Our children's range needs a table-top pet that can live in a bedroom and be given as a surprise gift.
We want an interactive bottle pet toy: a small figure that swims in a water-filled potion bottle, with sound and coloured light.

1. Touched at its left or right side, the toy answers on that side: the figure leans that way by at least 15 degrees. Touched at both, it dives at least 5 mm.
2. It doubles as a night light in several colours. A button at the front changes the mode.
3. The figure stays out of sight until the owner first fills the bottle, then appears by itself within about two minutes. This happens once.
4. The owner fills it with tap water through an opening of at least 20 mm. The stopper looks like a cut gem and comes out by hand.
5. No leak when knocked over. Water spilt on the outside must not reach the electrics.
6. Two AAA cells (IEC LR03, up to 10.5 x 44.5 mm), 3 V, rated 0.5 W. It still plays at 2.2 V. A cell put in backwards does no harm.
7. Within 105 x 105 mm on the table and 130 mm high. At most 150 g dry, with cells.
8. The button survives a 70 N push. The filled toy stays put under a normal press.
9. For children from five years, to EN 71 and EN 62115. Nothing harmful may come loose, and the cells are reached only with a tool, and any screw there stays captive.
10. 200,000 a year. This is a cheap product, and cost matters at every piece.
11. We are a toy maker with plastics, metal and assembly shops. Suppliers offer castings, turned and pressed parts, rubber, springs, motors, magnets, windings, electronics and printing.

---

**Left and right, through a wall**

The first need decides the layout. The figure must lean to the touched side and also dive, so it needs two independent pulls. An impeller stirs the water but has no left or right. A diver worked by pressure only goes up and down. A motor with a shaft into the water needs a moving seal. A lip pressing with 1 N on a 2 mm shaft, at a friction of 0.3, already drags with 0.3 mN m, more than the whole drive below needs to start a stroke.

So I pull with magnetism through a closed wall. A magnet in the pet itself is too far away: about 29 mm from a coil under the floor, against 9 mm for a magnet kept near the bottom. Force falls with roughly the fourth power of distance, which leaves under 1 % of it. The magnets therefore stay low, on two hinged plates, and two 0.1 mm nylon threads lead up to the pet.

The pet floats. That keeps the threads taut and lifts the plates again, so the plates need no springs. It displaces about 2.3 cm³ and weighs about 1.25 g, both estimates, so the lift is (2.3 - 1.25) x 9.81 = 10 mN. Each plate gets half of it at 25 mm from its hinge, 0.125 mN m. The 6 x 2 magnet weighs 3.6 mN in water and sits at 15 mm, which takes off 0.055. Steel nearby takes about 0.005. That leaves 0.065 mN m to hold an idle plate up. With the magnet out at the thread, its weight would take 0.09, all that the high plate gets in a full roll, and only the other magnet's repulsion would hold it up.

A plate swings 15 degrees, so its thread end moves 25 x sin 15 = 6.5 mm. That is the dive. The pet's ties are 17.2 mm apart, so one plate alone rolls it by about 21 degrees.

The coil is a bought air-core winding, 16 x 6 x 3, with 650 turns and 50 ohm. At 3 V it takes 60 mA, or 39 ampere-turns. The gap from coil to magnet is 2.3 mm at the bottom of the stroke: 1 mm of tray, a 0.3 mm pip and 1 mm of cup. At the top it is about 6 mm. I estimate 0.14 mN m there and 0.46 at the bottom. At 2.2 V the start has 0.14 x 2.2 / 3 = 0.10 against 0.065, which is thin but positive. The hinges are moulded 1.5 mm pins in wet saddles. Even at 30 mN their friction is under 0.01 mN m. Both stops are small pips, because a flat face would cling to its neighbour by a film of water.

**A bottle that opens at the bottom**

The hatch that hides the pet is 28 mm wide and the neck is 23.4 mm, so the works can't go in from above. A bottle blown with a closed bottom is out for that reason. I mould the flask as an open cone in PC, which is clear and tough, with its core leaving through the wide end. A separate tray closes it.

Cementing the tray would leave a joint 230 mm round that can't be reopened after a failed leak test. A 70 x 2 silicone O-ring lies between the tray's 70.7 mm seat and the flask's 73.7 mm bore, squeezed from 2 to 1.5 mm. The squeeze is radial, so it doesn't depend on how tight the screws are. Two lips on the tray centre the flask's flange within 0.06 mm.

The tray is clear ABS, since light must pass and tapping screws must hold without crazing it. An opaque false floor covers the works, open in the middle for threads and light. It closes the hinge saddles, carries the upper stops, and has slots and holes so that no air stays under it.

For the surprise, the pet lies in a well of 26 x 22 mm under the hatch. A timer and latch would cost another actuator. An 8 x 4 mm fizzing tablet does the same job once: a leg on the hatch's tail bears on it until it dissolves, then the pet pushes the hatch up. The gas leaves through a 3 mm hole in the stopper, behind a membrane that holds water back. The stopper's soft ring, 20.5 x 1.5, is squeezed by a fifth.

**The dry base**

Two red ABS shells, 1.6 mm thick, meet at a seam 24 mm above the table. The upper one rises into two horns, each with a copper foil glued inside. Touch is sensed through the wall, so the horns need no openings. A bead of sealant fills the 0.5 mm gap between rim and flask, and two 2 mm holes drain the bottom.

The light board has a red, a green and a blue LED, 10 mA each. They run from a 5 V step-up converter, because green and blue would fade on worn cells. The 20 mm speaker faces a grille in the bottom, toward the front, where its steel pulls little on the magnets. With coils, speaker and light all on, the cells give about 0.27 A. At a duty of 0.6 that is 0.27 x 3 x 0.6 = 0.49 W.

The button presses a tactile switch that clicks after 0.45 mm. At 0.75 mm two feet on the button reach the switch's board beside its posts, before the switch bottoms. At 70 N they carry 70 / 13.2 = 5.3 MPa. Ribs tie the posts to the front wall.

Each cell's plus contact lies 0.4 mm behind plastic lips, so a cell's pip reaches it and a flat end doesn't. The door has two tongues and an M2.5 screw in a steel nut, since a thread cut in plastic would wear with every change of cells. A small washer keeps the screw in the door.

At 200,000 a year every shaped plastic piece is injection moulded, with draft on the deep faces. Slides are needed only for the button's hole and the stopper's ring groove. Contacts and foils are stamped and the coil pads die cut. Magnets, coils, switches, speaker, rings, screws and feet are bought.

Leads are 0.6 mm and end in three keyed plugs of 2, 6 and 8 ways. None enters the water or crosses a moving joint. The cell leads have a loop, so the lower shell can hang 25 mm below while its plug goes in.

**Putting it together**

Magnets are glued into the plates, capped, welded and only then magnetised, all with north up. The pet's two shells are cemented and tested for leaks and lift. Plates and hatch drop into the tray, then the O-ring and false floor go on. The threads snap into keyholes, the pet goes into its well, and the tablet locks the hatch. Flask, collar and upper shell follow from above, with four screws from below. The bead is run and the bottle tested with air. Coils, light board and main board go under the tray, and the lower shell closes with four more screws.

The electronics can be reached by removing the lower shell. The wet works only come out after the main board is off and the bottle's four screws are undone too; flask and upper shell then lift off together, with the bead whole. I accept that, and rely on rinsing through the floor's slots.

**Against the brief**

1. Lean about 21 degrees, dive 6.5 mm: met by geometry. The coils' pull and the speed in water are to be tested, as is touch sensing with the bottle full and empty.
2. Coloured light and mode button: met.
3. Reveal: the time depends on the tablet, to be tested. The opaque hatch hides the pet from above, but it may show through the well's clear wall, which must be frosted.
4. Opening 23.4 mm: met. The stopper should pull out with about 6 N wet but 19 N dry, which is stiff for a small child: still open, and the ring needs a lubricant or less squeeze.
5. Leaks and spills: to be tested. The shells' seam, the button's gap and the power switch's slot have no seal in the model; they need one, or the boards a coating.
6. 3 V: met. Cells of 10.5 x 44.5 mm fit the 10.6 mm cradles and leave the spring 5.1 mm: met. The power is an estimate, 0.49 W on average but 0.27 x 3 = 0.81 W at the peak, so the 0.5 W rating is open and to be tested. The duty is assumed; the buyer must say if the average counts, else the controller must limit what runs together. At 2.2 V the coils should start; that and the sound are to be tested. Reversed cells are blocked by the lips, to be tested with cells at their size limits.
7. 90 x 92 x 113.5 mm, button included: met. About 125 g is an estimate, to be weighed.
8. 70 N: to be tested on the board and posts. Filled, the toy weighs about 2.7 N, so a 1.6 N press needs a friction of 0.6 from its six rubber feet. That is marginal, to be tested; if it slides, the switch must be lighter.
9. The door needs a tool and keeps its screw: met. The magnets sit behind a weld, inside a screwed bottle; drop and soak tests must prove it. EN 71 and EN 62115 as a whole aren't shown; a test house must check them.
10. Cost: not costed; parts, moulds and assembly must be priced before release.

design.py (build123d, millimetres) builds the pieces and their assembly, and ends with product, the parts list, where each made piece names the folder of its shop programs. Its other words: bodies: what moves as one, the first standing still; joins: how the copies of a body hold; joints: a tree, each at 0 in the pose drawn; after: joints that move first; holds_by: the pair that keeps a setting, or hand, or load; loose: taken away before the rest moves; flexible: thin and springy; stops: copies that meet at the end of a range; loops: pins that close a linkage; followers: pushed along until they touch; cables: drawn only; order: each copy with the way it comes from, and how far; show: about six seconds of the product at work; comes_out: pulls right out; in_place: wound, tied or threaded where it sits; yearly: how many are made in a year; spec: the ratings, loads, sizes and flows of such a product; turn: leaves its place by turning; drives: what moves each axis; tools: tool points with their payload. Part 1 of 2:

FILE: design.py
"""Bottle pet: a buoyant figure on two threads, swum by two coils through the bottom of a water-filled flask."""
import functools
import math

from build123d import *


# ---- moulding
DRAFT = 1
RIB_DRAFT = 0.6
WALL = 1.6  # shells
WET_WALL = 1.5  # flask and tray
RIB = 1.2
ROOT_R = 0.4  # inside corners of the clear pieces
PLAY = 0.2
SIDES = (-1, 1)

# ---- base
BASE_R, SEAM_Z, SEAM_LEAN = 45, 24, 1.5
BOTTOM_Z = 1  # the shell stands on six rubber feet
FLOOR_Z = BOTTOM_Z + WALL
BELLY_R, HEEL_R = 46, 3.5
SHOULDER_R, HORN_LEAN = 30, 30
RIM = [(0, 33.2), (11, 32), (22, 30), (33, 29.3), (43, 30.5), (51, 34.3), (58, 39.3), (67, 45.8), (77, 51.5), (90, 54)]  # degrees from the front, height; the rear alike
RIM_T, RIM_EDGE = 2.2, 1
RIM_GAP, RIM_SEAL_DROP = 0.5, 0.4  # a bead of sealant between rim and flask keeps spilt water out of the base
LAP_H, LAP_T, LAP_PLAY = 1.6, 1, 0.1
FOOT_D, FOOT_H, FOOT_AT = 6, 1.5, [(s * x, y) for x, y in ((10.5, -30.8), (32.5, 0), (10.5, 30.8)) for s in SIDES]
DRAIN_D, DRAIN_AT = 2, [(s * 32.5, 9) for s in SIDES]

# ---- tapping screws 2.3 and their bosses
SCREW_D, SCREW_LONG, SCREW_SHORT = 2.3, 8, 6
PILOT_D, CLEAR_D, BOSS_D = 1.85, 2.6, 5
EAR_R, EAR_ANGLE, EAR_D = 40.8, 22, 4.6
EAR_AT = [(s * EAR_R * math.cos(math.radians(EAR_ANGLE)), t * EAR_R * math.sin(math.radians(EAR_ANGLE))) for s in SIDES for t in SIDES]
EAR_TOP_Z = 41.5
POST_AT = [(s * x, y) for x, y in ((19.5, -24.5), (17, 26.3)) for s in SIDES]
POST_Z, POST_D, POST_BORE, POST_SEAT = 8, 7.8, 5.2, 2  # the screws end 3 short of the wet floor
GUSSET_T, GUSSET_OUT, GUSSET_H, POST_ROOT = 1.1, 1.2, 5, 0.5

# ---- flask, collar and stopper
FLASK_CONE = [(38.1, 37), (29.3, 54), (14, 79.4)]  # radius, height
FLASK_FOOT_R, FLASK_FOOT_Z, KNEE_R = 38.35, 25, 12
FLANGE_R = 40
CLAMP_R = 35.4  # four ribs behind the horns hold the false floor down
LUG_W, LUG_OUT, LUG_Z = 5, 1.2, 30.3  # on the foot, at the rear
BLISTER_D, BLISTER_H, BLISTER_Z = 6, 0.8, 59.3  # above the right horn
MARK_Z, MARK_H, MARK_FROM, MARK_ARC = 76.4, 1.1, 170, 60  # the fill mark under the neck, at the left
NECK_R, NECK_BLEND, THROAT_R, THROAT_Z = 14, 5, 11.7, 80.1
COLLAR_R, COLLAR_Z, COLLAR_H, COLLAR_T = 14.7, 82.3, 6, 1.3
MOUTH_Z = COLLAR_Z + COLLAR_H
GEM_FOOT_R, GEM_R, TABLE_R = 13.4, 19, 8.5
GIRDLE_Z, GIRDLE_H, TOP_Z = 108, 1.5, 113.5
FLUTES, FLUTE_R, FLUTE_DEPTH = 24, (10.2, 14.4), 0.08
SPIGOT_R, SPIGOT_H = 14.7, 1.2
PLUG_R, PLUG_Z = 11.55, 80.5
NECK_RING_BORE, NECK_RING_CORD, GROOVE_R, GROOVE_Z, GROOVE_W = 20.5, 1.5, 10.55, 84.5, 2  # O-ring 20.5 x 1.5, squeezed by a fifth
MOUTH_LEAD, MOUTH_LEAD_H = 0.3, 0.5  # leads the ring into the collar
VENT_D, VENT_AT, VENT_SLOT = 3, (4, 5), (1, 2.4)  # lets out the tablet's gas
MEMBRANE_D, MEMBRANE_T, MEMBRANE_Z = 7, 0.2, PLUG_Z + 0.3  # on the wet side of the vent: it passes gas and holds water
STEM_D, STEM_Z, STOPPER_LIFT = 4, 76.5, 20

# ---- wet tray and false floor
TRAY_Z, TRAY_R = 17, 34.15
WET_Z = TRAY_Z + WET_WALL
FLANGE_Z = FLASK_FOOT_Z - WET_WALL
DECK_Z, DECK_T, DECK_R = 27.6, 1.2, 36.6
DECK_FLAT = 0.5  # a flat on the rim keeps the gate's vestige off the flask's sealing bore
RING_BORE, RING_CORD, RING_Z, SEAL_R = 70, 2, 26.3, 35.35  # O-ring 70 x 2, squeezed by a quarter
LIP_PLAY, LIP_H, LIP_FROM = 0.06, 1.4, 32  # two arcs centre the flask by its flange; they begin so many degrees from the sides
LIP_R = FLANGE_R + LIP_PLAY + RIB
LIP_GAP = 6  # in the rear arc, for the vestige of the flask's gate
WELL_W, WELL_L, WELL_Y, WELL_Z = 26, 22, 13.2, 15.6
PEG_D, PEG_HOLE_D, DECK_PEG_AT = 2, 2.3, [(s * 25, 10) for s in SIDES]
WINDOW_Y = -4.9  # the floor is open from here to the hatch, for the threads and the light
EYELET_D, EYELET_Y = 12.4, -13.4  # it is open over each magnet too, so that no air stays there
BLEED_R, BLEED, BLEED_ANGLES = 30, (10, 3), (-90, -40, -5, 35, 145, 185, 220)  # slots that let air out and rinsing water through

# ---- hatch and fizzing tablet
# With the pet in its well and the hatch shut, the tablet is pushed down through the hatch's tail, between ribs of the tray.
# A leg under the tail then bears on it, and the hatch stays shut until the tablet has dissolved.
HATCH_W, HATCH_FRONT, HATCH_Y, HATCH_OPEN = 28, 1.6, 25.5, 75
HATCH_Z = DECK_Z + DECK_T / 2
HATCH_PIN_L, LEG_W, LEG_DROP, LEG_PLAY = 2.2, 3, 4.2, 0.15
TABLET_D, TABLET_T, TABLET_LIFT = 8, 4, 11
LEG_Y = (TABLET_T + LEG_PLAY - DECK_T / 2 * math.sin(math.radians(HATCH_OPEN))) / (1 - math.cos(math.radians(HATCH_OPEN)))  # the open hatch stops on the tablet's front ribs
TABLET_Y = HATCH_Y + LEG_Y - LEG_PLAY - TABLET_T
TAIL_W, TAIL_L, TAIL_BAR, TAIL_NOTCH_Z = 11.4, LEG_Y + RIB, 1.5, 25.2
FIZZ_HOLE_D, FIZZ_AT = 1.2, [(x, y) for x in (-7, 0, 7) for y in (-6, -12, -18)]

# ---- magnet plates, coils and threads
PLATE_X, PIVOT_Y, SWING = 12, -27, 15
MAGNET_ARM, THREAD_ARM, STOP_ARM = 15, 25, 21
PLATE_W, PLATE_T, PLATE_TIP_R, PIN_L, SADDLE_T = 5, 1.5, 1.8, 1.7, 1.4
MAGNET_D, MAGNET_H, MAGNET_ROOM, CUP_D, CUP_DROP, CUP_FLOOR = 6, 2, 0.3, 9.2, 1.4, 1
CAP_D, CAP_T, CAP_SPIGOT_H = 9.1, 1, 0.4  # it is welded on the cup's rim, on a land 1.3 wide
PIP_D, PIP_H = 1.5, 0.3  # both stops are pips, to which no film of water clings
PIVOT_Z = WET_Z + CUP_DROP + PIP_H
MAGNET_Z = CUP_FLOOR - CUP_DROP
CUP_TOP = MAGNET_Z + MAGNET_H + MAGNET_ROOM + CAP_SPIGOT_H
COIL_D, COIL_BORE, COIL_H, COIL_WALL = 16, 6, 3, 1
COIL_TAB = (2.2, 3.6, 1.2)  # it carries the leads, and lets the coil into its seat one way up only
COIL_AT = [(s * PLATE_X, PIVOT_Y + MAGNET_ARM) for s in SIDES]
COIL_Z = WET_Z - COIL_WALL - COIL_H
SPACER_D, SPACER_T, SPACER_GAP = 12, 2, 1.4
THREAD_D, THREAD_L, KNOT_D, EYE_D, KNOT_Z = 0.1, 23.5, 1.4, 1, -0.2
SNAP_D, SLIT_W = 1.22, 0.8  # a keyhole: the thread passes the slit, and its bead snaps through the neck
SEAT_R = KNOT_D / 2 + 0.03
THROAT_RISE = math.sqrt(SEAT_R ** 2 - EYE_D ** 2 / 4)

# ---- pet: lobes are x, z, half sizes and tilt, about the middle of its head; the colours of its face are paint, and left off
PET_SWAY, PET_Y, PET_ROLL = -2.8, -2, 2
HEAD = (10, 5.9, 6.7)
ROOM_X, ROOM_Z, ROOM_FRONT, ROOM_BACK = 8.8, 5.7, 4.3, 4.9  # air, which makes it float
SIDE_ROOMS = [(-4.2, 4.7, (5.1, 3.9, 1.3), 10), (0, -6.7, (3.4, 2.4, 2), 0)]  # in the fringe and the body
LOBES = [(-4.6, 4.7, (7.2, 5.3, 2.5), 10), (-9.3, 3.9, (3.6, 2.3, 1.2), 14), (2.6, 4.3, (6.6, 5.4, 1.9), -3), (7.8, 4.6, (2.6, 2, 1.1), 16),  # fringe
         (1.6, 6.7, (3.3, 3.2, 1.8), 40), (4, 6.6, (2.9, 2.6, 2), 112), (-9.4, 1.5, (1.3, 1.6, 2.2), -15),  # tuft and lock
         (0, -4.6, (7.6, 4.7, 1.9), 0), (0, -7.3, (5.3, 3.6, 2.6), 0)]  # ruff and body
PAIRED_LOBES = [(6.9, -4.7, (3.9, 2.9, 1.7), 6), (9.4, -4.4, (1.7, 1.2, 0.8), -8), (1.8, -9.1, (2.2, 2.7, 1.7), 0), (4.3, -8.7, (2, 2.1, 1.5), -25)]  # fins and skirt
FACE_W, FACE_Z, FACE_BROW, FACE_CHIN, FACE_SINK = 14.8, 0, 2.7, 3.8, 0.35
EYE_X, EYE_Z, EYE, EYE_SUNK = 4.5, 0.2, (2.6, 2.3, 2.3), 3.4
SMILE_W, SMILE_H, SMILE_SAG, SMILE_Z = 4.4, 1.4, 0.6, -1.9
TIE_X, TIE_Z, TIE_SPLAY = 8.6, -4.9, 8
SEAM_T, SEAM_H, SEAM_PLAY = 0.45, 0.5, 0.05  # the tongue round the air

# ---- button
BUTTON_D, BUTTON_Z, BUTTON_Y, BUTTON_DOME = 14.5, 15.5, -47, 1.2
BUTTON_BACK, BUTTON_FLANGE, BUTTON_FLANGE_T, BUTTON_FOOT = -38.6, (20.2, 15.4), 1.4, (1.1, 6)
STEM_Y, BUTTON_PLAY, BUTTON_STROKE, GUIDE_PLAY = -39.8, 0.15, 0.75, 0.22  # it clicks at 0.45, and its feet land before the switch bottoms

# ---- cell bay for two AAA (IEC LR03) and its door
CELL_D, CELL_L, CELL_PIP = 10.3, 44.3, (3.7, 1.2)
BAY_L, BAY_W, BAY_Y, BAY_Z, BAY_WALL = 51.4, 22, 10, 13, 1.8
CELL_PITCH, CELL_Z, CRADLE_X = 11, 7.6, 12
CONTACT_T, CONTACT_W, CONTACT_H, CONTACT_SLOT, CONTACT_CORNER = 0.4, 9, 10, 0.6, 0.6
CONTACT_X = BAY_L / 2 - CONTACT_T - 0.1
DIMPLE_D, DIMPLE_H, DIMPLE_Y = 1.5, 0.8, CELL_Z - BAY_Z  # 0.4 behind the slots' lips: a pip of 0.8 reaches it, a reversed cell does not
BARB, BARB_L, BARB_Y = 0.2, 1.2, -4
TAG_W, TAG_H, TAG_R, TAG_HOLE, TAG_HOLE_Z = 3.2, 3.6, 0.8, 1, 2
SPRING_D, SPRING_WIRE, SPRING_FREE = 4, 0.4, 9  # within the least minus contact of an LR03, 4.3
SPRING_L = 2 * CONTACT_X - CELL_L - DIMPLE_H
DOOR_T, DOOR_LAP, TONGUE_X, TONGUE_W, TONGUE_REACH = 1.2, 0.7, 19, 6, 1.5
LOCK_Y, LOCK_D, LOCK_SEAT_Z, LOCK_Z, NUT_Z = 27, 7.8, 3.1, 4.3, 6.4  # M2.5 screw ISO 7045, nut ISO 4032
LOCK_SCREW_D, LOCK_SCREW_L, LOCK_HEAD_D, NUT_AF, NUT_H, KEEPER_T = 2.5, 6, 5, 5, 2, 0.4

# ---- boards, switches, speaker and electrodes
BOARD_T = 1
MAIN_Z = COIL_Z - SPACER_GAP  # its bare side; the parts hang below
MAIN_HALF = [(38.8, -3.6), (38.8, -11), (32.3, -24.6), (24, -24.6), (24, -20.5), (16, -20.5), (16, -28.5)]
MAIN_SCREW_AT = [(s * 30.7, -21.5) for s in SIDES]  # under the tray's flange, outside the seal
LEDGE_X, LEDGE_Y = 10.5, -5.2  # ribs of the cell bay under its rear edge
SOCKET_X, SOCKET_SETBACK, SOCKET_L, SOCKET_H, PLUG_OUT = 32.4, 0.8, 4.25, 2.9, 2  # JST SH, 1 mm pitch
SOCKET_Y, TOUCH_Y = MAIN_HALF[0][1] - SOCKET_SETBACK, MAIN_HALF[-1][1] + SOCKET_SETBACK
LIGHT_Z, LIGHT_T = 14.7, 0.8
LIGHT_BAR, LIGHT_END_X, LIGHT_PEG_AT = (-3.6, 0.4), 15.5, [(s * 21, 0) for s in SIDES]
LIGHT_ENDS = [(-23.6, 3), (25, 12)]  # how far each end reaches in x and y
LIGHT_PAD_AT = [(23, 4 + 2 * k) for k in range(4)]
KEY_W, KEY_FOOT_Z, KEY_POST_Z, KEY_SLOT = 24, 8, 18, 1.2
KEY_HOLE_AT, KEY_HOLE_D = [(-5.5, 9.5), (-7.5, 9.5)], 0.8
SWITCH_AT, SWITCH_RECESS, SWITCH_RECESS_Z = (-24.5, -14.8), (9, 12), 7.2
SPEAKER_Y, SPEAKER_Z = -23, 3.5  # clear of the magnets, which its steel would hold down
GRILLE_D, GRILLE_SLOT, GRILLE_PITCH, GRILLE_SLOTS = 16.4, 2.2, 3.4, 5
FOIL_W, FOIL_H, FOIL_T, FOIL_R, FOIL_END, FOIL_Z, FOIL_GLUE = 20, 12, 0.1, 39, 1, 42.5, 0.05
FOIL_ANGLE = math.degrees((FOIL_W - 2 * FOIL_END) / FOIL_R)
WIRE_D, WIRE_BEND = 0.6, 2.1

# ---- bought units
SPEAKER_D, SPEAKER_H, SPEAKER_RIM, SPEAKER_RIM_H, SPEAKER_TRAY, SPEAKER_FLOOR, SPEAKER_CUP, SPEAKER_VENT = 20, 4, 1.6, 0.5, 2, 14.6, 10, 1.6
SWITCH_L, SWITCH_W, SWITCH_H, LEVER, SWITCH_TRAVEL = 8.5, 3.7, 3.5, (2, 1.5, 7), 2
SWITCH_PINS, SWITCH_PIN_HOLE = (-2.5, 0, 2.5), 0.9
TACT_W, TACT_H, TACT_BODY_H, TACT_PLUNGER_D, TACT_SPAN, TACT_PITCH, TACT_TRAVEL = 6, 4.3, 3.5, 3.5, 9, 4.5, 0.8
KEY_Y = STEM_Y + BUTTON_PLAY + TACT_H  # the face of the button board
KEY_H = FLANGE_Z - PLAY - KEY_FOOT_Z

UP = (Align.CENTER, Align.CENTER, Align.MIN)
DOWN = (Align.CENTER, Align.CENTER, Align.MAX)


def sin(a):
    return math.sin(math.radians(a))


def cos(a):
    return math.cos(math.radians(a))


def tan(a):
    return math.tan(math.radians(a))


def peg(d, root, tip, at=(0, 0), draft=RIB_DRAFT):
    """A round post or core pin, d across at the height of its root, with draft toward its tip."""
    plane = Plane((*at, root), x_dir=(1, 0, 0), z_dir=(0, 0, math.copysign(1, tip - root)))
    return Solid.make_cone(d / 2, d / 2 - abs(tip - root) * tan(draft), abs(tip - root), plane)


def pad(w, l, root, tip, at=(0, 0), r=0, draft=RIB_DRAFT):
    """A rib, block or pocket, w by l at the height of its root, with draft toward its tip."""
    with BuildPart() as block:
        for z, less in ((root, 0), (tip, abs(tip - root) * tan(draft))):
            with BuildSketch(Plane((*at, z))):
                RectangleRounded(w - 2 * less, l - 2 * less, r - less) if r else Rectangle(w - 2 * less, l - 2 * less)
        loft(ruled=True)
    return block.part


def lobe(half, at, tilt=0):
    """An ellipsoid, tilted in the front view."""
    a, b, c = half
    egg = Solid.make_sphere(1, Plane((0, 0, 0), x_dir=(0, 0, 1 if at[2] < 0 else -1), z_dir=(0, 1, 0))).transform_geometry(Matrix([[a, 0, 0, 0], [0, b, 0, 0], [0, 0, c, 0]]))
    return egg.moved(Location(at, (0, -tilt, 0)))


# ---------------------------------------------------------------- base
def belly(inset):
    """The lower half of the base, or the room that lies inset inside it."""
    r, cx, cz = BELLY_R - inset, BASE_R - BELLY_R * cos(SEAM_LEAN), SEAM_Z + BELLY_R * sin(SEAM_LEAN)
    foot, seam = [(cx + math.sqrt(r * r - (cz - z) ** 2), z) for z in (BOTTOM_Z + inset, SEAM_Z)]
    with BuildPart() as body:
        with BuildSketch(Plane.XZ) as half:
            with BuildLine():
                Polyline(seam, (0, SEAM_Z), (0, foot[1]), foot)
                RadiusArc(foot, seam, -r)
            make_face()
            fillet(half.vertices().group_by(Axis.Y)[0].sort_by(Axis.X)[-1], HEEL_R - inset)
        revolve(axis=Axis.Z)
    return body.part


def shoulder_r(z, inset):
    """Radius of the horns' cone at a height."""
    cx, cz = BASE_R - SHOULDER_R * cos(SEAM_LEAN), SEAM_Z - SHOULDER_R * sin(SEAM_LEAN)
    return cx + (SHOULDER_R - inset) / cos(HORN_LEAN) - (z - cz) * tan(HORN_LEAN)


def shoulder(inset):
    """The upper half of the base before its rim is cut, or the room that lies inset inside it."""
    r, cx, cz = SHOULDER_R - inset, BASE_R - SHOULDER_R * cos(SEAM_LEAN), SEAM_Z - SHOULDER_R * sin(SEAM_LEAN)
    seam, knee, top = (cx + math.sqrt(r * r - (SEAM_Z - cz) ** 2), SEAM_Z), (cx + r * cos(HORN_LEAN), cz + r * sin(HORN_LEAN)), RIM[-1][1] + 3
    with BuildPart() as body:
        with BuildSketch(Plane.XZ):
            with BuildLine():
                RadiusArc(seam, knee, -r)
                Polyline(knee, (shoulder_r(top, inset), top), (0, top), (0, SEAM_Z), seam)
            make_face()
        revolve(axis=Axis.Z)
    return body.part


def above_rim(drop):
    """All that lies above the wavy rim, lowered by drop."""
    half = RIM + [(180 - a, z) for a, z in RIM[-2:0:-1]]
    whole = half + [(180 + a, z) for a, z in half]
    turns = [a for a, z in whole] + [360]
    inner, outer = [Edge.make_spline([Vector(r * cos(a - 90), r * sin(a - 90), z - drop) for a, z in whole], periodic=True, parameters=turns) for r in (BASE_R / 2, BASE_R + 5)]
    return Solid.extrude(Face.make_surface_from_curves(inner, outer), (0, 0, 40))


def flask_way(gap=RIM_GAP):
    """The room that the upper shell leaves the flask."""
    (r0, z0), (r1, z1), (r2, z2) = [(r + gap, z) for r, z in FLASK_CONE]
    foot = (r0 + (z0 - SEAM_Z) * tan(1.5), SEAM_Z)
    with BuildPart() as way:
        with BuildSketch(Plane.XZ):
            with BuildLine():
                ThreePointArc((r0, z0), (r1, z1), (r2, z2))
                Polyline((r2, z2), (0, z2), (0, SEAM_Z), foot, (r0, z0))
            make_face()
        revolve(axis=Axis.Z)
    return way.part


@functools.cache
def make_upper_shell():
    with BuildPart() as room:
        add(shoulder(WALL))
        add(above_rim(RIM_T), mode=Mode.SUBTRACT)
        for x, y in EAR_AT:  # screw bosses, joined to the wall
            with BuildSketch(Plane.XY.offset(EAR_TOP_Z)):
                with Locations(Location((x, y), math.degrees(math.atan2(y, x))) * Location((BOSS_D, 0))):
                    SlotCenterToCenter(2 * BOSS_D, BOSS_D + 0.3)
            extrude(amount=FLASK_FOOT_Z + WET_WALL - EAR_TOP_Z, taper=RIB_DRAFT, mode=Mode.SUBTRACT)
    with BuildPart() as shell:
        add(shoulder(0))
        add(above_rim(0), mode=Mode.SUBTRACT)
        rim = max(shell.faces(), key=lambda f: f.bounding_box().max.Z + (f.geom_type == GeomType.BSPLINE) * 100)
        fillet(rim.outer_wire().edges(), RIM_EDGE)
        add(room.part, mode=Mode.SUBTRACT)
        add(flask_way(), mode=Mode.SUBTRACT)
        add(peg(2 * (BASE_R - LAP_T - LAP_PLAY), SEAM_Z, SEAM_Z + LAP_H + PLAY, draft=3), mode=Mode.SUBTRACT)
        with BuildPart(mode=Mode.SUBTRACT):  # pilot holes, cored up to the wall
            add([peg(PILOT_D, FLASK_FOOT_Z + WET_WALL, EAR_TOP_Z, at, 0.5) for at in EAR_AT])
            add(shoulder(WALL - 0.1), mode=Mode.INTERSECT)
    return shell.part


def door_outline(grow):
    with BuildSketch() as outline:
        with Locations((0, BAY_Y)):
            RectangleRounded(BAY_L + 2 * (DOOR_LAP + grow), BAY_W + 2 * (DOOR_LAP + grow), 1 + grow)
        with Locations((0, LOCK_Y - LOCK_D / 2)):
            SlotCenterToCenter(LOCK_D, LOCK_D + 2 * (PLAY + grow), rotation=90)
    return outline.sketch


def tongue_notch(side):
    """The opening under the bay's wall that a tongue of the door hooks through."""
    front = BAY_Y - BAY_W / 2
    return Solid.make_box(TONGUE_W + 2 * PLAY, BAY_WALL + 1, WALL + RIB + 2 * PLAY, Plane((side * TONGUE_X - TONGUE_W / 2 - PLAY, front - BAY_WALL, BOTTOM_Z)))


def button_way(length=10):
    r = BUTTON_D / 2 + PLAY - 0.05
    return Solid.make_cone(r, r + length * tan(RIB_DRAFT), length, Plane((0, BUTTON_BACK, BUTTON_Z), z_dir=(0, -1, 0)))


def lap_ring():
    """The tongue that locates the upper shell, with gaps for the ears of flask and tray."""
    outer, top = BASE_R - LAP_T - 2 * LAP_PLAY, SEAM_Z + LAP_H
    with BuildPart() as ring:
        with BuildSketch(Plane.XZ):
            Polygon((outer - LAP_T - 0.1, BUTTON_Z), (outer - 0.7, BUTTON_Z), (outer, SEAM_Z - 2), (outer, SEAM_Z), (outer - 0.1, top), (outer - LAP_T, top), align=None)
        revolve(axis=Axis.Z)
        add([peg(EAR_D + 3, top, BUTTON_Z, at) for at in EAR_AT], mode=Mode.SUBTRACT)
    return ring.part


@functools.cache
def make_lower_shell():
    door_z, roof_z = BOTTOM_Z + DOOR_T, BAY_Z + RIB
    with BuildPart() as room:
        add(belly(WALL))
        # ribs beside and under the button, which guide it and stop its flange
        lean, guide = (BUTTON_Z - BOTTOM_Z) * tan(RIB_DRAFT), BUTTON_D / 2 + GUIDE_PLAY
        add([pad(RIB + 2 * lean, 8, BOTTOM_Z, BUTTON_Z + BUTTON_D / 2, (s * (guide + RIB / 2), BUTTON_BACK - 4 + lean / 2)) for s in SIDES], mode=Mode.SUBTRACT)
        add(pad(RIB + lean, 8, BOTTOM_Z, BUTTON_Z - guide, (0, BUTTON_BACK - 4 + lean / 2)), mode=Mode.SUBTRACT)
        # slotted posts of the button board
        add([pad(3.4, KEY_SLOT + 3, BOTTOM_Z, KEY_POST_Z, (s * (KEY_W / 2 + 0.1), KEY_Y + BOARD_T / 2)) for s in SIDES], mode=Mode.SUBTRACT)
        # ribs that tie them to the front wall against a hard push
        add([pad(RIB + 0.1, 8, BOTTOM_Z, KEY_POST_Z, (s * (KEY_W / 2 + 1), KEY_Y - 4)) for s in SIDES], mode=Mode.SUBTRACT)
    with BuildPart() as bay:  # the room of the cells
        add(pad(BAY_L + 0.2, BAY_W + 0.2, door_z, BAY_Z, (0, BAY_Y), draft=0.55))
        for s in SIDES:
            with BuildPart(mode=Mode.SUBTRACT):  # cradle
                add(pad(RIB + 0.1, BAY_W + 1, BAY_Z, CELL_Z + 1.5, (s * CRADLE_X, BAY_Y)))
                with Locations(*[(s * CRADLE_X, BAY_Y + t * CELL_PITCH / 2, CELL_Z) for t in SIDES]):
                    Cylinder(CELL_D / 2 + 0.15, 3, rotation=(0, 90, 0), mode=Mode.SUBTRACT)
            edge, lip_x = (CELL_PITCH + CONTACT_W) / 2, s * (BAY_L / 2 - CONTACT_SLOT - 0.55)
            for y in [BAY_Y + t * (edge + 1) for t in SIDES] + [BAY_Y] * (s < 0):  # slots of the contacts
                add(pad(1.1, 4, BAY_Z, BAY_Z - CONTACT_H + 1, (lip_x, y), draft=0.55), mode=Mode.SUBTRACT)
                add(pad(2, CELL_PITCH - CONTACT_W + 0.1, BAY_Z, BAY_Z - CONTACT_H + 1, (lip_x + s, y), draft=0.55), mode=Mode.SUBTRACT)
    with BuildPart() as shell:
        add(belly(0))
        add(room.part, mode=Mode.SUBTRACT)
        add(lap_ring())
        add([peg(FOOT_D + 2 * PLAY, BOTTOM_Z, FOOT_H, at, 5) for at in FOOT_AT] + [peg(DRAIN_D, BOTTOM_Z, FLOOR_Z, at) for at in DRAIN_AT], mode=Mode.SUBTRACT)
        # cell bay with the main board's ledges, nut boss and screw posts
        add(pad(BAY_L + 2 * BAY_WALL, BAY_W + 2 * BAY_WALL, FLOOR_Z, roof_z, (0, BAY_Y), 1.5))
        add([pad(RIB + 0.1, 4, FLOOR_Z, MAIN_Z - BOARD_T, (s * LEDGE_X, LEDGE_Y + 2)) for s in SIDES])
        add(pad(LOCK_D + 3.2, LOCK_D + 3.2, FLOOR_Z, NUT_Z - 0.5, (0, LOCK_Y), 2))
        add(peg(NUT_AF + 3.2, NUT_Z - 0.5, NUT_Z + NUT_H, (0, LOCK_Y)))
        add([peg(POST_D, FLOOR_Z, POST_Z + 1, at) for at in POST_AT])
        # speaker seat and switch recess
        add(peg(SPEAKER_D + 2 * RIB + PLAY, FLOOR_Z, SPEAKER_Z + 1.6, (0, SPEAKER_Y)))
        add(pad(SWITCH_RECESS[0] + 2 * RIB, SWITCH_RECESS[1] + 2 * RIB, FLOOR_Z, SWITCH_RECESS_Z + RIB, SWITCH_AT, 4 + RIB, 5))
        add(pad(KEY_W + 0.4, KEY_SLOT + 0.1, KEY_POST_Z, KEY_FOOT_Z, (0, KEY_Y + BOARD_T / 2), draft=0.55), mode=Mode.SUBTRACT)
        add(peg(SPEAKER_D + PLAY + 0.05, SPEAKER_Z + 1.6, SPEAKER_Z, (0, SPEAKER_Y)), mode=Mode.SUBTRACT)
        add(peg(SPEAKER_D - 2 * SPEAKER_RIM, SPEAKER_Z, FLOOR_Z, (0, SPEAKER_Y)), mode=Mode.SUBTRACT)
        with BuildSketch(Plane.XY.offset(BOTTOM_Z)):
            for x in [(k - (GRILLE_SLOTS - 1) / 2) * GRILLE_PITCH for k in range(GRILLE_SLOTS)]:  # grille
                with Locations((x, SPEAKER_Y)):
                    SlotCenterToCenter(2 * math.sqrt((GRILLE_D - GRILLE_SLOT) ** 2 / 4 - x * x), GRILLE_SLOT, rotation=90)
        extrude(amount=WALL, mode=Mode.SUBTRACT)
        add(pad(*SWITCH_RECESS, BOTTOM_Z, SWITCH_RECESS_Z, SWITCH_AT, 4, 5), mode=Mode.SUBTRACT)
        add(pad(LEVER[1] + 1, LEVER[0] + SWITCH_TRAVEL + 1, SWITCH_RECESS_Z, SWITCH_RECESS_Z + RIB, SWITCH_AT, 0.4), mode=Mode.SUBTRACT)
        for at in POST_AT:
            add([peg(POST_BORE, BOTTOM_Z, POST_Z - POST_SEAT, at), peg(CLEAR_D, POST_Z - POST_SEAT, POST_Z, at), peg(BOSS_D + 0.4, POST_Z + 1, POST_Z, at, 8)], mode=Mode.SUBTRACT)
        add(bay.part, mode=Mode.SUBTRACT)
        extrude(door_outline(0).moved(Location((0, 0, BOTTOM_Z))), amount=DOOR_T, mode=Mode.SUBTRACT)
        add([tongue_notch(s) for s in SIDES], mode=Mode.SUBTRACT)
        add([pad(1.1, TAG_W + 0.4, BAY_Z, roof_z, (-CONTACT_X - 0.4, BAY_Y + t * CELL_PITCH / 2)) for t in SIDES], mode=Mode.SUBTRACT)
        add([peg(LOCK_D + PLAY, door_z, LOCK_Z, (0, LOCK_Y)), peg(LOCK_HEAD_D + PLAY, LOCK_Z, LOCK_Z + KEEPER_T + 0.1, (0, LOCK_Y)), peg(LOCK_SCREW_D + 0.3, LOCK_Z, NUT_Z, (0, LOCK_Y))], mode=Mode.SUBTRACT)
        with BuildSketch(Plane((0, LOCK_Y, NUT_Z))):
            RegularPolygon((NUT_AF + PLAY) / 2, 6, major_radius=False)
        extrude(amount=NUT_H, mode=Mode.SUBTRACT)
        add(button_way(), mode=Mode.SUBTRACT)
    return shell.part


def make_battery_door():
    front = BAY_Y - BAY_W / 2
    with BuildPart() as door:
        extrude(door_outline(-PLAY).moved(Location((0, 0, BOTTOM_Z))), amount=DOOR_T)
        add(peg(LOCK_D - PLAY, BOTTOM_Z + DOOR_T, LOCK_Z, (0, LOCK_Y), 5))
        add([peg(LOCK_HEAD_D + 0.4, BOTTOM_Z, LOCK_SEAT_Z, (0, LOCK_Y)), peg(LOCK_SCREW_D + 0.3, LOCK_SEAT_Z, LOCK_Z, (0, LOCK_Y))], mode=Mode.SUBTRACT)
        for s in SIDES:  # tongues that hook over the shell's floor
            root, tip, under = front - BAY_WALL + 2 * PLAY, front - BAY_WALL - TONGUE_REACH, FLOOR_Z + PLAY
            with BuildSketch(Plane.YZ.offset(s * TONGUE_X)):
                Polygon((front, BOTTOM_Z), (front, under + RIB - 0.3), (root, under + RIB), (tip, under + RIB - 0.2), (tip, under + 0.2), (tip + 0.6, under), (root, under), (root + 0.1, BOTTOM_Z), align=None)
            extrude(amount=TONGUE_W / 2, both=True)
    return door.part


def button_notch():
    """At the top of the flange: the switch passes through it as its board is slid in."""
    return pad(TACT_W + 4 * PLAY, BUTTON_D / 2, -BUTTON_FLANGE_T, BUTTON_BACK - STEM_Y + PLAY, (0, BUTTON_D / 2), draft=DRAFT)


def make_button():
    """Its axis is z; the front of its flange lies on z = 0."""
    r, top, stem = BUTTON_D / 2, BUTTON_BACK - BUTTON_Y, BUTTON_BACK - STEM_Y
    edge = (r - top * tan(RIB_DRAFT), top - BUTTON_DOME)
    with BuildPart() as button:
        with BuildSketch(Plane.XZ) as half:
            with BuildLine():
                Polyline(edge, (r, 0), (r - WALL, 0), (r - WALL - 0.1, edge[1] - RIB), (1.5, top - WALL), (1.3, stem), (0, stem), (0, top))
                TangentArc((0, top), edge, tangent=(1, 0))
            make_face()
            fillet(half.vertices().sort_by_distance((*edge, 0))[0], 1)
        revolve(axis=Axis.Z)
        with BuildSketch():  # the flange bears above and below, so that the button can't tip and wedge
            RectangleRounded(*BUTTON_FLANGE, 1.5)
            Circle(r - WALL, mode=Mode.SUBTRACT)
        extrude(amount=-BUTTON_FLANGE_T)
        with BuildSketch():  # feet that take a hard push to the board's posts, past the switch
            with Locations(*[(s * (BUTTON_FLANGE[0] - BUTTON_FOOT[0]) / 2, 0) for s in SIDES]):
                Rectangle(*BUTTON_FOOT)
        extrude(amount=BUTTON_BACK + BUTTON_STROKE - KEY_Y)
        add(button_notch(), mode=Mode.SUBTRACT)
    return button.part


# ---------------------------------------------------------------- bottle
def flange():
    with BuildSketch() as outline:
        Circle(FLANGE_R)
        with Locations(*EAR_AT):
            Circle(EAR_D / 2)
        fillet([v for v in outline.vertices() if abs(math.hypot(v.X, v.Y) - FLANGE_R) < 0.01 and abs(v.Y) > 1], 1.5)
        with Locations(*EAR_AT):
            Circle(CLEAR_D / 2 - 0.05, mode=Mode.SUBTRACT)
    return outline.sketch


def cone_r(z):
    """Radius of the flask's cone at a height."""
    arc = Edge.make_three_point_arc(*FLASK_CONE)
    return arc.arc_center.X + math.sqrt(arc.radius ** 2 - (z - arc.arc_center.Y) ** 2)


@functools.cache
def make_flask():
    (r0, z0), (r1, z1), (r2, z2) = FLASK_CONE
    seat_r, top = COLLAR_R - COLLAR_T - 0.1, MOUTH_Z - 1
    inner = [(r0 - WET_WALL, z0 - 0.3), (r1 - WET_WALL / cos(HORN_LEAN), z1), (THROAT_R, THROAT_Z)]
    bore_r = FLASK_FOOT_R - WET_WALL
    with BuildPart() as flask:
        with BuildSketch(Plane.XZ) as half:
            with BuildLine():
                Polyline(inner[0], (bore_r, FLASK_FOOT_Z + 0.6), (bore_r + 0.35, FLASK_FOOT_Z), (FLASK_FOOT_R, FLASK_FOOT_Z), (r0, z0))
                ThreePointArc(*FLASK_CONE)
                Polyline((r2, z2), (NECK_R - 0.05, COLLAR_Z), (seat_r, COLLAR_Z), (seat_r - 0.05, top - 0.3), (seat_r - 0.2, top), (THROAT_R + 0.3, top), (THROAT_R + 0.07, top - 0.5), inner[2])
                ThreePointArc(*inner[::-1])
            make_face()
            for corner, r in (((r0, z0), KNEE_R), (inner[0], KNEE_R - WET_WALL), ((r2, z2), NECK_BLEND)):
                fillet(half.vertices().sort_by_distance((*corner, 0))[0], r)
        revolve(axis=Axis.Z)
        with BuildSketch(Plane.XY.offset(FLASK_FOOT_Z)):
            add(flange())
            Circle(FLASK_FOOT_R - 0.5, mode=Mode.SUBTRACT)
        extrude(amount=WET_WALL)
        fillet(flask.faces().filter_by(Plane.XY).group_by(Axis.Z)[1][0].inner_wires().sort_by(SortBy.LENGTH)[-1].edges(), ROOT_R)
        with BuildPart():
            with Locations(*[Rotation(0, 0, math.degrees(math.atan2(y, x))) for x, y in EAR_AT]):
                add(pad(4, RIB + 0.1, z0 + 4, DECK_Z + DECK_T + 0.05, (CLAMP_R + 2, 0)))
            add(flask_way(-WET_WALL / 2), mode=Mode.INTERSECT)
        add(pad(LUG_W, LUG_OUT + 0.8, FLASK_FOOT_Z + 1, LUG_Z, (0, FLASK_FOOT_R + LUG_OUT / 2 - 0.4), draft=DRAFT))
        with BuildSketch(Plane.XZ.rotated((0, 0, MARK_FROM))):
            low, high = cone_r(MARK_Z), cone_r(MARK_Z + MARK_H)
            Polygon((low - 0.6, MARK_Z - 0.2), (low + 0.02, MARK_Z - 0.2), (low - 0.04, MARK_Z + MARK_H - 0.3), (high - 0.6, MARK_Z + MARK_H + 0.1), align=None)
        revolve(axis=Axis.Z, revolution_arc=MARK_ARC)
        out = Axis((cone_r(BLISTER_Z), 0, BLISTER_Z), (cos(HORN_LEAN), 0, sin(HORN_LEAN)))
        with BuildSketch(Plane(out.position, x_dir=out.direction, z_dir=(0, 1, 0))):
            with BuildLine():
                cap = TangentArc((BLISTER_H, 0), (-BLISTER_H / 2, BLISTER_D * 0.61), tangent=(0, 1))
                Polyline(cap @ 1, (-BLISTER_H / 2, 0), cap @ 0)
            make_face()
        revolve(axis=out)
    return flask.part


def make_rim_seal():
    """The bead of sealant, as it is run into the gap between the upper shell's rim and the flask."""
    with BuildPart() as bead:
        add(flask_way())
        add(flask_way(-WET_WALL / 2), mode=Mode.SUBTRACT)
        add(above_rim(RIM_T - 0.1), mode=Mode.INTERSECT)
        add(above_rim(RIM_SEAL_DROP), mode=Mode.SUBTRACT)
        add(make_flask(), mode=Mode.SUBTRACT)
    return bead.part


def make_collar():
    bore = COLLAR_R - COLLAR_T
    with BuildPart() as collar:
        with BuildSketch(Plane.XZ) as half:
            Polygon((bore + 0.15, 0), (COLLAR_R, 0), (COLLAR_R - 0.06, COLLAR_H), (THROAT_R + 0.3 + MOUTH_LEAD, COLLAR_H), (THROAT_R + 0.3, COLLAR_H - MOUTH_LEAD_H),
                    (THROAT_R + 0.3, COLLAR_H - 1), (bore - 0.05, COLLAR_H - 1), (bore, 0.3), align=None)
            fillet(half.vertices().group_by(Axis.Y)[-1].sort_by(Axis.X)[-1], 0.4)
        revolve(axis=Axis.Z)
    return collar.part


def vent():
    """A hole in the plug's floor, and a slot under the crown at the rear."""
    return [peg(VENT_D, PLUG_Z + WET_WALL, MEMBRANE_Z, VENT_AT), pad(VENT_SLOT[0], 6, GIRDLE_Z, GIRDLE_Z - VENT_SLOT[1], (VENT_AT[0], SPIGOT_R - 0.5))]


def make_stopper_plug():
    seat_z = GIRDLE_Z - SPIGOT_H - PLAY
    with BuildPart() as plug:
        for z, r in ((MOUTH_Z, GEM_FOOT_R), (GIRDLE_Z, GEM_R)):
            with BuildSketch(Plane.XY.offset(z)):
                RegularPolygon(r, 6)
        loft(ruled=True)
        with BuildSketch(Plane.XZ):
            with BuildLine():
                Polyline((STEM_D / 2 - 0.2, STEM_Z + 1.6), (STEM_D / 2, PLUG_Z), (PLUG_R - 0.8, PLUG_Z), (PLUG_R - 0.1, PLUG_Z + 0.8), (PLUG_R, MOUTH_Z), (0, MOUTH_Z), (0, STEM_Z))
                TangentArc((0, STEM_Z), (STEM_D / 2 - 0.2, STEM_Z + 1.6), tangent=(1, 0))
            make_face()
        revolve(axis=Axis.Z)
        with BuildSketch(Plane.XY.offset(GROOVE_Z)):
            Circle(THROAT_R)
            Circle(GROOVE_R, mode=Mode.SUBTRACT)
        extrude(amount=GROOVE_W / 2, both=True, mode=Mode.SUBTRACT)
        for z, r in zip((MOUTH_Z, seat_z), FLUTE_R):
            with BuildSketch(Plane.XY.offset(z)):
                Polygon(*[(r * (1 - k % 2 * FLUTE_DEPTH) * cos(k * 180 / FLUTES), r * (1 - k % 2 * FLUTE_DEPTH) * sin(k * 180 / FLUTES)) for k in range(2 * FLUTES)], align=None)
        loft(ruled=True, mode=Mode.SUBTRACT)
        add(peg(2 * FLUTE_R[0] * (1 - FLUTE_DEPTH) - 0.2, MOUTH_Z, PLUG_Z + WET_WALL, draft=DRAFT), mode=Mode.SUBTRACT)
        add(peg(2 * SPIGOT_R + PLAY, GIRDLE_Z, seat_z, draft=DRAFT), mode=Mode.SUBTRACT)
        add([*vent(), peg(MEMBRANE_D + 2 * PLAY, PLUG_Z, MEMBRANE_Z, VENT_AT, 5)], mode=Mode.SUBTRACT)
    return plug.part


def make_stopper_crown():
    with BuildPart() as crown:
        for z, r in ((GIRDLE_Z, GEM_R), (GIRDLE_Z + GIRDLE_H, GEM_R - 0.05), (TOP_Z, TABLE_R)):
            with BuildSketch(Plane.XY.offset(z)):
                RegularPolygon(r, 6)
        loft(ruled=True)
        add(peg(2 * SPIGOT_R, GIRDLE_Z, GIRDLE_Z - SPIGOT_H, draft=5))
        add(peg(2 * (SPIGOT_R - RIB), GIRDLE_Z - SPIGOT_H, GIRDLE_Z, draft=5), mode=Mode.SUBTRACT)
        for z, r in ((GIRDLE_Z, SPIGOT_R - RIB - 0.3), (TOP_Z - 2.4, TABLE_R - 1)):
            with BuildSketch(Plane.XY.offset(z)):
                RegularPolygon(r, 6)
        loft(ruled=True, mode=Mode.SUBTRACT)
    return crown.part


SADDLE_AT = [(s * PLATE_X + t * (PLATE_W + SADDLE_T + 2 * PLAY) / 2, PIVOT_Y) for s in SIDES for t in SIDES]
SADDLE_Z = PIVOT_Z + PLATE_T / 2 + 0.15
KNUCKLE_AT = [(s * (HATCH_W + HATCH_PIN_L + 2 * PLAY) / 2, HATCH_Y) for s in SIDES]


def gusset(at, turn):
    """A pair of webs that tie a screw post to the tray's underside."""
    with BuildPart() as webs:
        for z, out, less in ((TRAY_Z, GUSSET_OUT, 0), (TRAY_Z - GUSSET_H, -0.2, GUSSET_H * tan(RIB_DRAFT))):
            with BuildSketch(Plane((*at, z))):
                Rectangle(BOSS_D + 2 * out, GUSSET_T - 2 * less, rotation=turn)
        loft(ruled=True)
    return webs.part


@functools.cache
def make_tray():
    inner_r, well_back, fence_z = TRAY_R - WET_WALL, WELL_Y + WELL_L / 2, DECK_Z - 0.05
    lip_r, lip_z = FLANGE_R + LIP_PLAY, FLASK_FOOT_Z + LIP_H
    grip_x, grip_lean = (LEG_W + RIB) / 2 + 0.5, TABLET_D / 2 * tan(RIB_DRAFT)
    with BuildPart() as tray:
        with BuildSketch(Plane.XZ) as half:
            Polygon((0, TRAY_Z), (TRAY_R, TRAY_Z), (TRAY_R + 0.1, FLANGE_Z), (SEAL_R + 1, FLANGE_Z), (SEAL_R + 1, FLASK_FOOT_Z), (SEAL_R, FLASK_FOOT_Z), (SEAL_R, DECK_Z - 0.4),
                    (SEAL_R - 0.2, DECK_Z), (SEAL_R - WET_WALL, DECK_Z), (SEAL_R - WET_WALL - 0.05, FLASK_FOOT_Z), (inner_r + 0.1, FLASK_FOOT_Z), (inner_r, WET_Z), (0, WET_Z), align=None)
            fillet([half.vertices().sort_by_distance((*corner, 0))[0] for corner in ((inner_r, WET_Z), (TRAY_R + 0.1, FLANGE_Z), (SEAL_R - WET_WALL, FLASK_FOOT_Z))], ROOT_R)
        revolve(axis=Axis.Z)
        with BuildSketch(Plane.XY.offset(FLANGE_Z)):
            add(flange())
            Circle(TRAY_R + 1, mode=Mode.SUBTRACT)
        extrude(amount=WET_WALL)
        for start in (LIP_FROM, LIP_FROM + 180):
            with BuildSketch(Plane.XZ.rotated((0, 0, start))):
                Polygon((FLANGE_R - 1, FLANGE_Z), (LIP_R, FLANGE_Z), (LIP_R, lip_z), (lip_r + 0.3, lip_z), (lip_r, lip_z - 0.4), (lip_r, FLASK_FOOT_Z), (FLANGE_R - 1, FLASK_FOOT_Z), align=None)
            revolve(axis=Axis.Z, revolution_arc=180 - 2 * LIP_FROM)
        add(pad(LIP_GAP, 2 * RIB, lip_z, FLASK_FOOT_Z, (0, LIP_R - RIB / 2), draft=DRAFT), mode=Mode.SUBTRACT)
        # hiding well, its fence, and the posts under the hatch's pins
        add([pad(WELL_W + 2 * RIB + 0.3, WELL_L + 2 * RIB + 0.3, WET_Z, fence_z, (0, WELL_Y), 4 + RIB), pad(WELL_W + 2 * RIB, WELL_L + 2 * RIB, TRAY_Z, WELL_Z - RIB, (0, WELL_Y), 4 + RIB)])
        add([pad(HATCH_PIN_L, 3, WET_Z, fence_z, at) for at in KNUCKLE_AT])
        add(pad(WELL_W, WELL_L, fence_z, WELL_Z, (0, WELL_Y), 4), mode=Mode.SUBTRACT)
        add([pad(3, 4, DECK_Z, DECK_Z - 1.2, (s * TIE_X, WELL_Y - WELL_L / 2)) for s in SIDES], mode=Mode.SUBTRACT)  # ways for the threads of the hidden pet
        # room for the hatch's tail and leg, which also lets the fizz into the well; ribs that grip the tablet, and cheeks beside it
        add([pad(TAIL_W + 4 * PLAY, 4, DECK_Z, TAIL_NOTCH_Z, (0, well_back)), pad(LEG_W + 4 * PLAY, 4, DECK_Z, WET_Z + 2, (0, well_back))], mode=Mode.SUBTRACT)
        for s in SIDES:
            add(pad(RIB + 0.1, 1.6, WET_Z, TAIL_NOTCH_Z, (s * grip_x, TABLET_Y + grip_lean - 0.8)))
            add(pad(RIB + 0.1, 3, WET_Z, HATCH_Z - LEG_DROP - PLAY, (s * grip_x, TABLET_Y + TABLET_T - grip_lean + 1.5)))
            add(pad(RIB, TABLET_T / 2, WET_Z, WET_Z + TABLET_D / 2 - 1, (s * (TABLET_D + RIB) / 2, TABLET_Y + TABLET_T / 2)))
        # saddles of the plates and sockets of the false floor
        add([pad(SADDLE_T, PLATE_T + 2 * RIB + PLAY, WET_Z, SADDLE_Z, at) for at in SADDLE_AT])
        for x, y in SADDLE_AT:
            with BuildSketch(Plane.YZ.offset(x)):
                with Locations((y, PIVOT_Z + 1.05)):
                    SlotCenterToCenter(2, PLATE_T + PLAY, rotation=90)
            extrude(amount=SADDLE_T / 2 + 0.1, both=True, mode=Mode.SUBTRACT)
        add([peg(PEG_D + 2 * RIB, WET_Z, DECK_Z, at) for at in DECK_PEG_AT])
        add([peg(PEG_HOLE_D + 0.05, DECK_Z, WET_Z + 0.5, at, 0.5) for at in DECK_PEG_AT], mode=Mode.SUBTRACT)
        # dry side: coil seats, gusseted posts of the base, bosses of the main board, pegs of the light board
        for at in COIL_AT:
            add(peg(COIL_D + PLAY + 2 * RIB, TRAY_Z, TRAY_Z - 1, at))
            add(peg(COIL_D + PLAY + 0.05, TRAY_Z - 1, COIL_Z + COIL_H, at), mode=Mode.SUBTRACT)
        for at in POST_AT:
            with BuildPart():  # root and gussets end at the tray's wall, so that they leave the mould
                add([peg(BOSS_D + 0.1, TRAY_Z, POST_Z, at), peg(BOSS_D + 2 * POST_ROOT, TRAY_Z, TRAY_Z - POST_ROOT, at, 45), gusset(at, 0), gusset(at, 90)])
                add(peg(2 * TRAY_R, TRAY_Z, POST_Z, draft=DRAFT), mode=Mode.INTERSECT)
            add(peg(PILOT_D + 0.15, POST_Z, TRAY_Z - 1, at, 0.5), mode=Mode.SUBTRACT)
        for x, y in MAIN_SCREW_AT:
            add(peg(BOSS_D + 0.1, FLANGE_Z, MAIN_Z, (x, y)))
            add(pad(3, RIB, FLANGE_Z, WET_Z + 1, (TRAY_R + 0.5, 0)).rotate(Axis.Z, math.degrees(math.atan2(y, x))))
            add(peg(PILOT_D + 0.15, MAIN_Z, FLANGE_Z, (x, y), 0.5), mode=Mode.SUBTRACT)
        add(peg(NUT_AF + 0.7, TRAY_Z, NUT_Z + NUT_H + PLAY, (0, LOCK_Y)))  # shuts the door's nut into its pocket
        add(peg(LOCK_SCREW_D + 0.7, NUT_Z + NUT_H + PLAY, TRAY_Z, (0, LOCK_Y)), mode=Mode.SUBTRACT)
        for at in LIGHT_PEG_AT:
            add([peg(PEG_D + 1.2, TRAY_Z, LIGHT_Z + LIGHT_T, at), peg(PEG_D, LIGHT_Z + LIGHT_T, LIGHT_Z - 0.3, at, 3)])
    return tray.part


def pin_room(x, y):
    return pad(HATCH_PIN_L + 0.2, DECK_T + PLAY + 0.05, DECK_Z, DECK_Z + DECK_T + 0.15, (x - math.copysign(0.1, x), y))


def make_false_floor():
    back, half_w, tail_x = HATCH_Y + DECK_T / 2 + 2 * PLAY, HATCH_W / 2 + PLAY, TAIL_W / 2 + PLAY
    stop_z = PIVOT_Z + (STOP_ARM + PIP_D / 2) * tan(SWING) + PLATE_T / 2 / cos(SWING)
    with BuildPart() as floor:
        with BuildSketch(Plane.XY.offset(DECK_Z)) as plan:
            Circle(DECK_R)
            half = [(half_w, WINDOW_Y), (half_w, back), (tail_x, back), (tail_x, HATCH_Y + TAIL_L + 2 * PLAY)]
            Polygon(*half, *[(-x, y) for x, y in half[::-1]], align=None, mode=Mode.SUBTRACT)
            fillet([v for v in plan.vertices() if abs(v.Y - WINDOW_Y) < 0.01], 1)
            with Locations(*[(s * PLATE_X, EYELET_Y) for s in SIDES]):
                Circle(EYELET_D / 2, mode=Mode.SUBTRACT)
            with Locations(*[Location((BLEED_R * cos(a), BLEED_R * sin(a)), a + 90) for a in BLEED_ANGLES]):
                SlotOverall(*BLEED, mode=Mode.SUBTRACT)
            with Locations((0, -DECK_R)):
                Rectangle(DECK_R, 2 * DECK_FLAT, mode=Mode.SUBTRACT)
        extrude(amount=DECK_T)
        for s, (x, y) in zip(SIDES, KNUCKLE_AT):  # a raised bar each side of the tail, which ends in a hood over the hatch's pin
            add(pad(HATCH_PIN_L + RIB, DECK_T + 2 * RIB, DECK_Z + DECK_T, DECK_Z + DECK_T + RIB, (x + s * (RIB / 2 + 0.1), y), 0.6, 10))
            add(pad(abs(x) - tail_x, RIB + PLAY, DECK_Z + DECK_T, DECK_Z + DECK_T + RIB, ((x + s * tail_x) / 2 + s * PLAY, back + RIB / 2 + PLAY), draft=10))
            add(pin_room(x, y), mode=Mode.SUBTRACT)
        add([pad(SADDLE_T, PLATE_T + 0.8, DECK_Z, SADDLE_Z, at) for at in SADDLE_AT])  # fingers that close the saddles
        add([peg(PIP_D, DECK_Z, stop_z, (s * PLATE_X, PIVOT_Y + STOP_ARM)) for s in SIDES])  # upper stops of the plates
        add([peg(PEG_D, DECK_Z, DECK_Z - 2.8, at, 1) for at in DECK_PEG_AT])
    return floor.part

def make_hatch():
    """About its hinge."""
    with BuildPart() as hatch:
        with BuildSketch() as plan:
            Rectangle(HATCH_W, HATCH_Y - HATCH_FRONT, align=(Align.CENTER, Align.MAX))
            fillet(plan.vertices().group_by(Axis.Y)[0], 2)
            Rectangle(TAIL_W, TAIL_L, align=(Align.CENTER, Align.MIN))
            with Locations(*FIZZ_AT):
                Circle(FIZZ_HOLE_D / 2, mode=Mode.SUBTRACT)
        extrude(amount=DECK_T / 2, both=True)
        Cylinder(DECK_T / 2, HATCH_W + 2 * HATCH_PIN_L, rotation=(0, 90, 0))
        with Locations((0, LEG_Y)):  # the tablet's way in, and the leg that bears on it
            Box(TAIL_W - 2 * TAIL_BAR, TABLET_T + LEG_PLAY + PLAY, 2 * DECK_T, align=(Align.CENTER, Align.MAX, Align.CENTER), mode=Mode.SUBTRACT)
        add(pad(LEG_W, RIB, -DECK_T / 2, -LEG_DROP, (0, LEG_Y + RIB / 2)))
    return hatch.part


def make_plate():
    """About its hinge, lying on the tray."""
    with BuildPart() as plate:
        with BuildSketch():
            half = [(PLATE_W / 2, -PLATE_T / 2 - 0.2), (PLATE_W / 2, MAGNET_ARM), (PLATE_TIP_R, THREAD_ARM)]
            Polygon(*half, *[(-x, y) for x, y in half[::-1]], align=None)
            with Locations((0, THREAD_ARM)):
                Circle(PLATE_TIP_R)
                Rectangle(SLIT_W, 2 * PLATE_TIP_R, align=(Align.CENTER, Align.MIN), mode=Mode.SUBTRACT)
                Circle(EYE_D / 2 - 0.05, mode=Mode.SUBTRACT)
        extrude(amount=PLATE_T / 2, both=True)
        Cylinder(PLATE_T / 2 - 0.01, PLATE_W + 2 * PIN_L, rotation=(0, 90, 0))
        add([peg(CUP_D, 0, z, (0, MAGNET_ARM)) for z in (CUP_TOP, -CUP_DROP)])
        add(peg(PIP_D, -CUP_DROP, -CUP_DROP - PIP_H, (0, MAGNET_ARM + MAGNET_D / 2), 45))
        with Locations((0, MAGNET_ARM, CUP_TOP)):
            CounterSinkHole((MAGNET_D + PLAY) / 2, (MAGNET_D + PLAY) / 2 + 0.15, CUP_TOP - MAGNET_Z, 90)
        with Locations((0, THREAD_ARM, KNOT_Z)):
            add([knot_seat(), peg(SNAP_D, 0, -PLATE_T, draft=-DRAFT)], mode=Mode.SUBTRACT)
    return plate.part


def knot_seat():
    """The hollow round a thread's bead, with the flared eye that the thread leaves by, upward."""
    throat = (EYE_D / 2, THROAT_RISE)
    with BuildPart() as seat:
        with BuildSketch(Plane.XZ):
            with BuildLine():
                Polyline(throat, (EYE_D / 2 + 0.8, throat[1] + 1.6), (0, throat[1] + 1.6), (0, -SEAT_R))
                ThreePointArc((0, -SEAT_R), (SEAT_R, 0), throat)
            make_face()
        revolve(axis=Axis.Z)
    return seat.part


def make_magnet_cap():
    """Its land lies on z = 0; the spigot centres it in the cup and stays clear of the magnet."""
    with BuildPart() as cap:
        Cylinder(CAP_D / 2, CAP_T, align=UP)
        add(peg(MAGNET_D + PLAY / 2, 0, -CAP_SPIGOT_H, draft=20))
    return cap.part


# ---------------------------------------------------------------- pet
def pet_rooms(depth):
    return [(0, 0, (ROOM_X, depth, ROOM_Z), 0), *SIDE_ROOMS]


def room_outline(grow):
    """The edge of the air at the seam, grown outward."""
    with BuildSketch(Plane.XZ) as outline:
        for x, z, (a, _, c), tilt in pet_rooms(0):
            with Locations((x, z)):
                Ellipse(a + grow, c + grow, rotation=tilt)
    return outline.sketch


@functools.cache
def pet_body():
    with BuildPart() as pet:
        add(lobe(HEAD, (0, 0, 0)))
        for x, z, half, tilt in LOBES + [(s * x, z, half, s * tilt) for x, z, half, tilt in PAIRED_LOBES for s in SIDES]:
            add(lobe(half, (x, 0, z), tilt))
        with BuildPart(mode=Mode.SUBTRACT):  # the face lies a little below the fur
            with BuildSketch(Plane.XZ):
                with BuildLine():
                    chin = EllipticalCenterArc((0, FACE_Z), FACE_W / 2, FACE_CHIN, start_angle=180, arc_size=180)
                    FilletPolyline(chin @ 1, chin @ 1 + (0, FACE_BROW), chin @ 0 + (0, FACE_BROW), chin @ 0, radius=FACE_BROW - 0.1)
                make_face()
            extrude(amount=HEAD[1] + 1, dir=(0, -1, 0))
            add(lobe([h - FACE_SINK for h in HEAD], (0, 0, 0)), mode=Mode.SUBTRACT)
        add([lobe(EYE, (s * EYE_X, -EYE_SUNK, EYE_Z)) for s in SIDES])
        with BuildPart(mode=Mode.SUBTRACT):  # smile
            with BuildSketch(Plane.XZ):
                with BuildLine():
                    smile = SagittaArc((-SMILE_W / 2, SMILE_Z), (SMILE_W / 2, SMILE_Z), -SMILE_SAG)
                SlotArc(smile, SMILE_H)
            extrude(amount=HEAD[1] + 1, dir=(0, -1, 0))
            add(lobe([h - 2 * FACE_SINK for h in HEAD], (0, 0, 0)), mode=Mode.SUBTRACT)
    return pet.part


TIE_AT = [Location((s * TIE_X, 0, TIE_Z), (0, 180 - s * TIE_SPLAY, 0)) for s in SIDES]


def tie_seats():
    """The beads of the threads lie in the fins, outside the seal."""
    return [knot_seat().moved(place) for place in TIE_AT]


def pet_shell(keep, depth):
    with BuildPart() as shell:
        add(pet_body())
        for x, z, half, tilt in pet_rooms(depth):
            add(lobe(half, (x, 0, z), tilt), mode=Mode.SUBTRACT)
        split(bisect_by=Plane.XZ, keep=keep)
        add(tie_seats(), mode=Mode.SUBTRACT)
    return shell.part


def make_pet_front():
    with BuildPart() as shell:
        add(pet_shell(Keep.TOP, ROOM_FRONT))
        extrude(room_outline(SEAM_T + SEAM_PLAY), amount=SEAM_H + 2 * SEAM_PLAY, dir=(0, -1, 0), mode=Mode.SUBTRACT)  # rebate
    return shell.part


def make_pet_back():
    with BuildPart() as shell:
        add(pet_shell(Keep.BOTTOM, ROOM_BACK))
        extrude(room_outline(SEAM_T) - room_outline(SEAM_PLAY), amount=SEAM_H, dir=(0, -1, 0))  # tongue
        with Locations(*[place * Rotation(-90, 0, 0) for place in TIE_AT]):  # keyholes that take the threads once the pet is sealed and tested
            add([peg(SNAP_D - 0.1, 0, HEAD[1], draft=-8), pad(SLIT_W, 2, 0, HEAD[1], (0, -1), draft=-4)], mode=Mode.SUBTRACT)
    return shell.part


# ---------------------------------------------------------------- contacts, pads and boards
def contact_plate(width):
    with BuildSketch() as plate:
        Rectangle(width, CONTACT_H, align=(Align.CENTER, Align.MAX))
        fillet(plate.vertices(), CONTACT_CORNER)
        Polygon((width / 2, BARB_Y + BARB_L), (-width / 2, BARB_Y + BARB_L), (-width / 2 - BARB, BARB_Y), (width / 2 + BARB, BARB_Y), align=None)
    return plate.sketch


def dimple(x, z):
    """The face of an emboss that rises from the height z."""
    return Solid.make_cone(DIMPLE_D / 2 + DIMPLE_H, DIMPLE_D / 2, DIMPLE_H, Plane((x, DIMPLE_Y, z)))


def make_terminal():
    with BuildPart() as terminal:
        with BuildSketch() as blank:
            add(contact_plate(CONTACT_W))
            Rectangle(TAG_W, TAG_H, align=(Align.CENTER, Align.MIN))
            fillet(blank.vertices().group_by(Axis.Y)[-1], TAG_R)
            fillet(blank.vertices().sort_by_distance((0, 0, 0))[:2], CONTACT_T / 2)
            with Locations((0, TAG_HOLE_Z)):
                Circle(TAG_HOLE / 2, mode=Mode.SUBTRACT)
        extrude(amount=CONTACT_T, dir=(0, 0, 1))
        add(dimple(0, CONTACT_T))
        add(dimple(0, 0), mode=Mode.SUBTRACT)
    return terminal.part


def make_link_contact():
    with BuildPart() as link:
        extrude(contact_plate(CONTACT_W + CELL_PITCH), amount=CONTACT_T)
        add([dimple(s * CELL_PITCH / 2, CONTACT_T) for s in SIDES])
        add([dimple(s * CELL_PITCH / 2, 0) for s in SIDES], mode=Mode.SUBTRACT)
    return link.part


def make_cell_spring():
    with BuildPart() as spring:
        Cylinder(SPRING_D / 2, SPRING_L, align=UP)
        Cylinder(SPRING_D / 2 - SPRING_WIRE, SPRING_L, align=UP, mode=Mode.SUBTRACT)
    return spring.part


def make_electrode():
    """Curved about y; the curve of its outer face starts along x at the origin."""
    with BuildPart() as foil:
        with BuildSketch(Plane.YZ):
            Rectangle(FOIL_H, FOIL_T, align=(Align.CENTER, Align.MIN))
        revolve(axis=Axis((0, 0, FOIL_R), (0, -1, 0)), revolution_arc=FOIL_ANGLE)
        for end in foil.faces().sort_by(SortBy.AREA)[:2]:
            extrude(end, amount=FOIL_END)
    return foil.part


def make_coil_spacer():
    with BuildPart() as spacer:
        Cylinder(SPACER_D / 2, SPACER_T, align=UP)
    return spacer.part
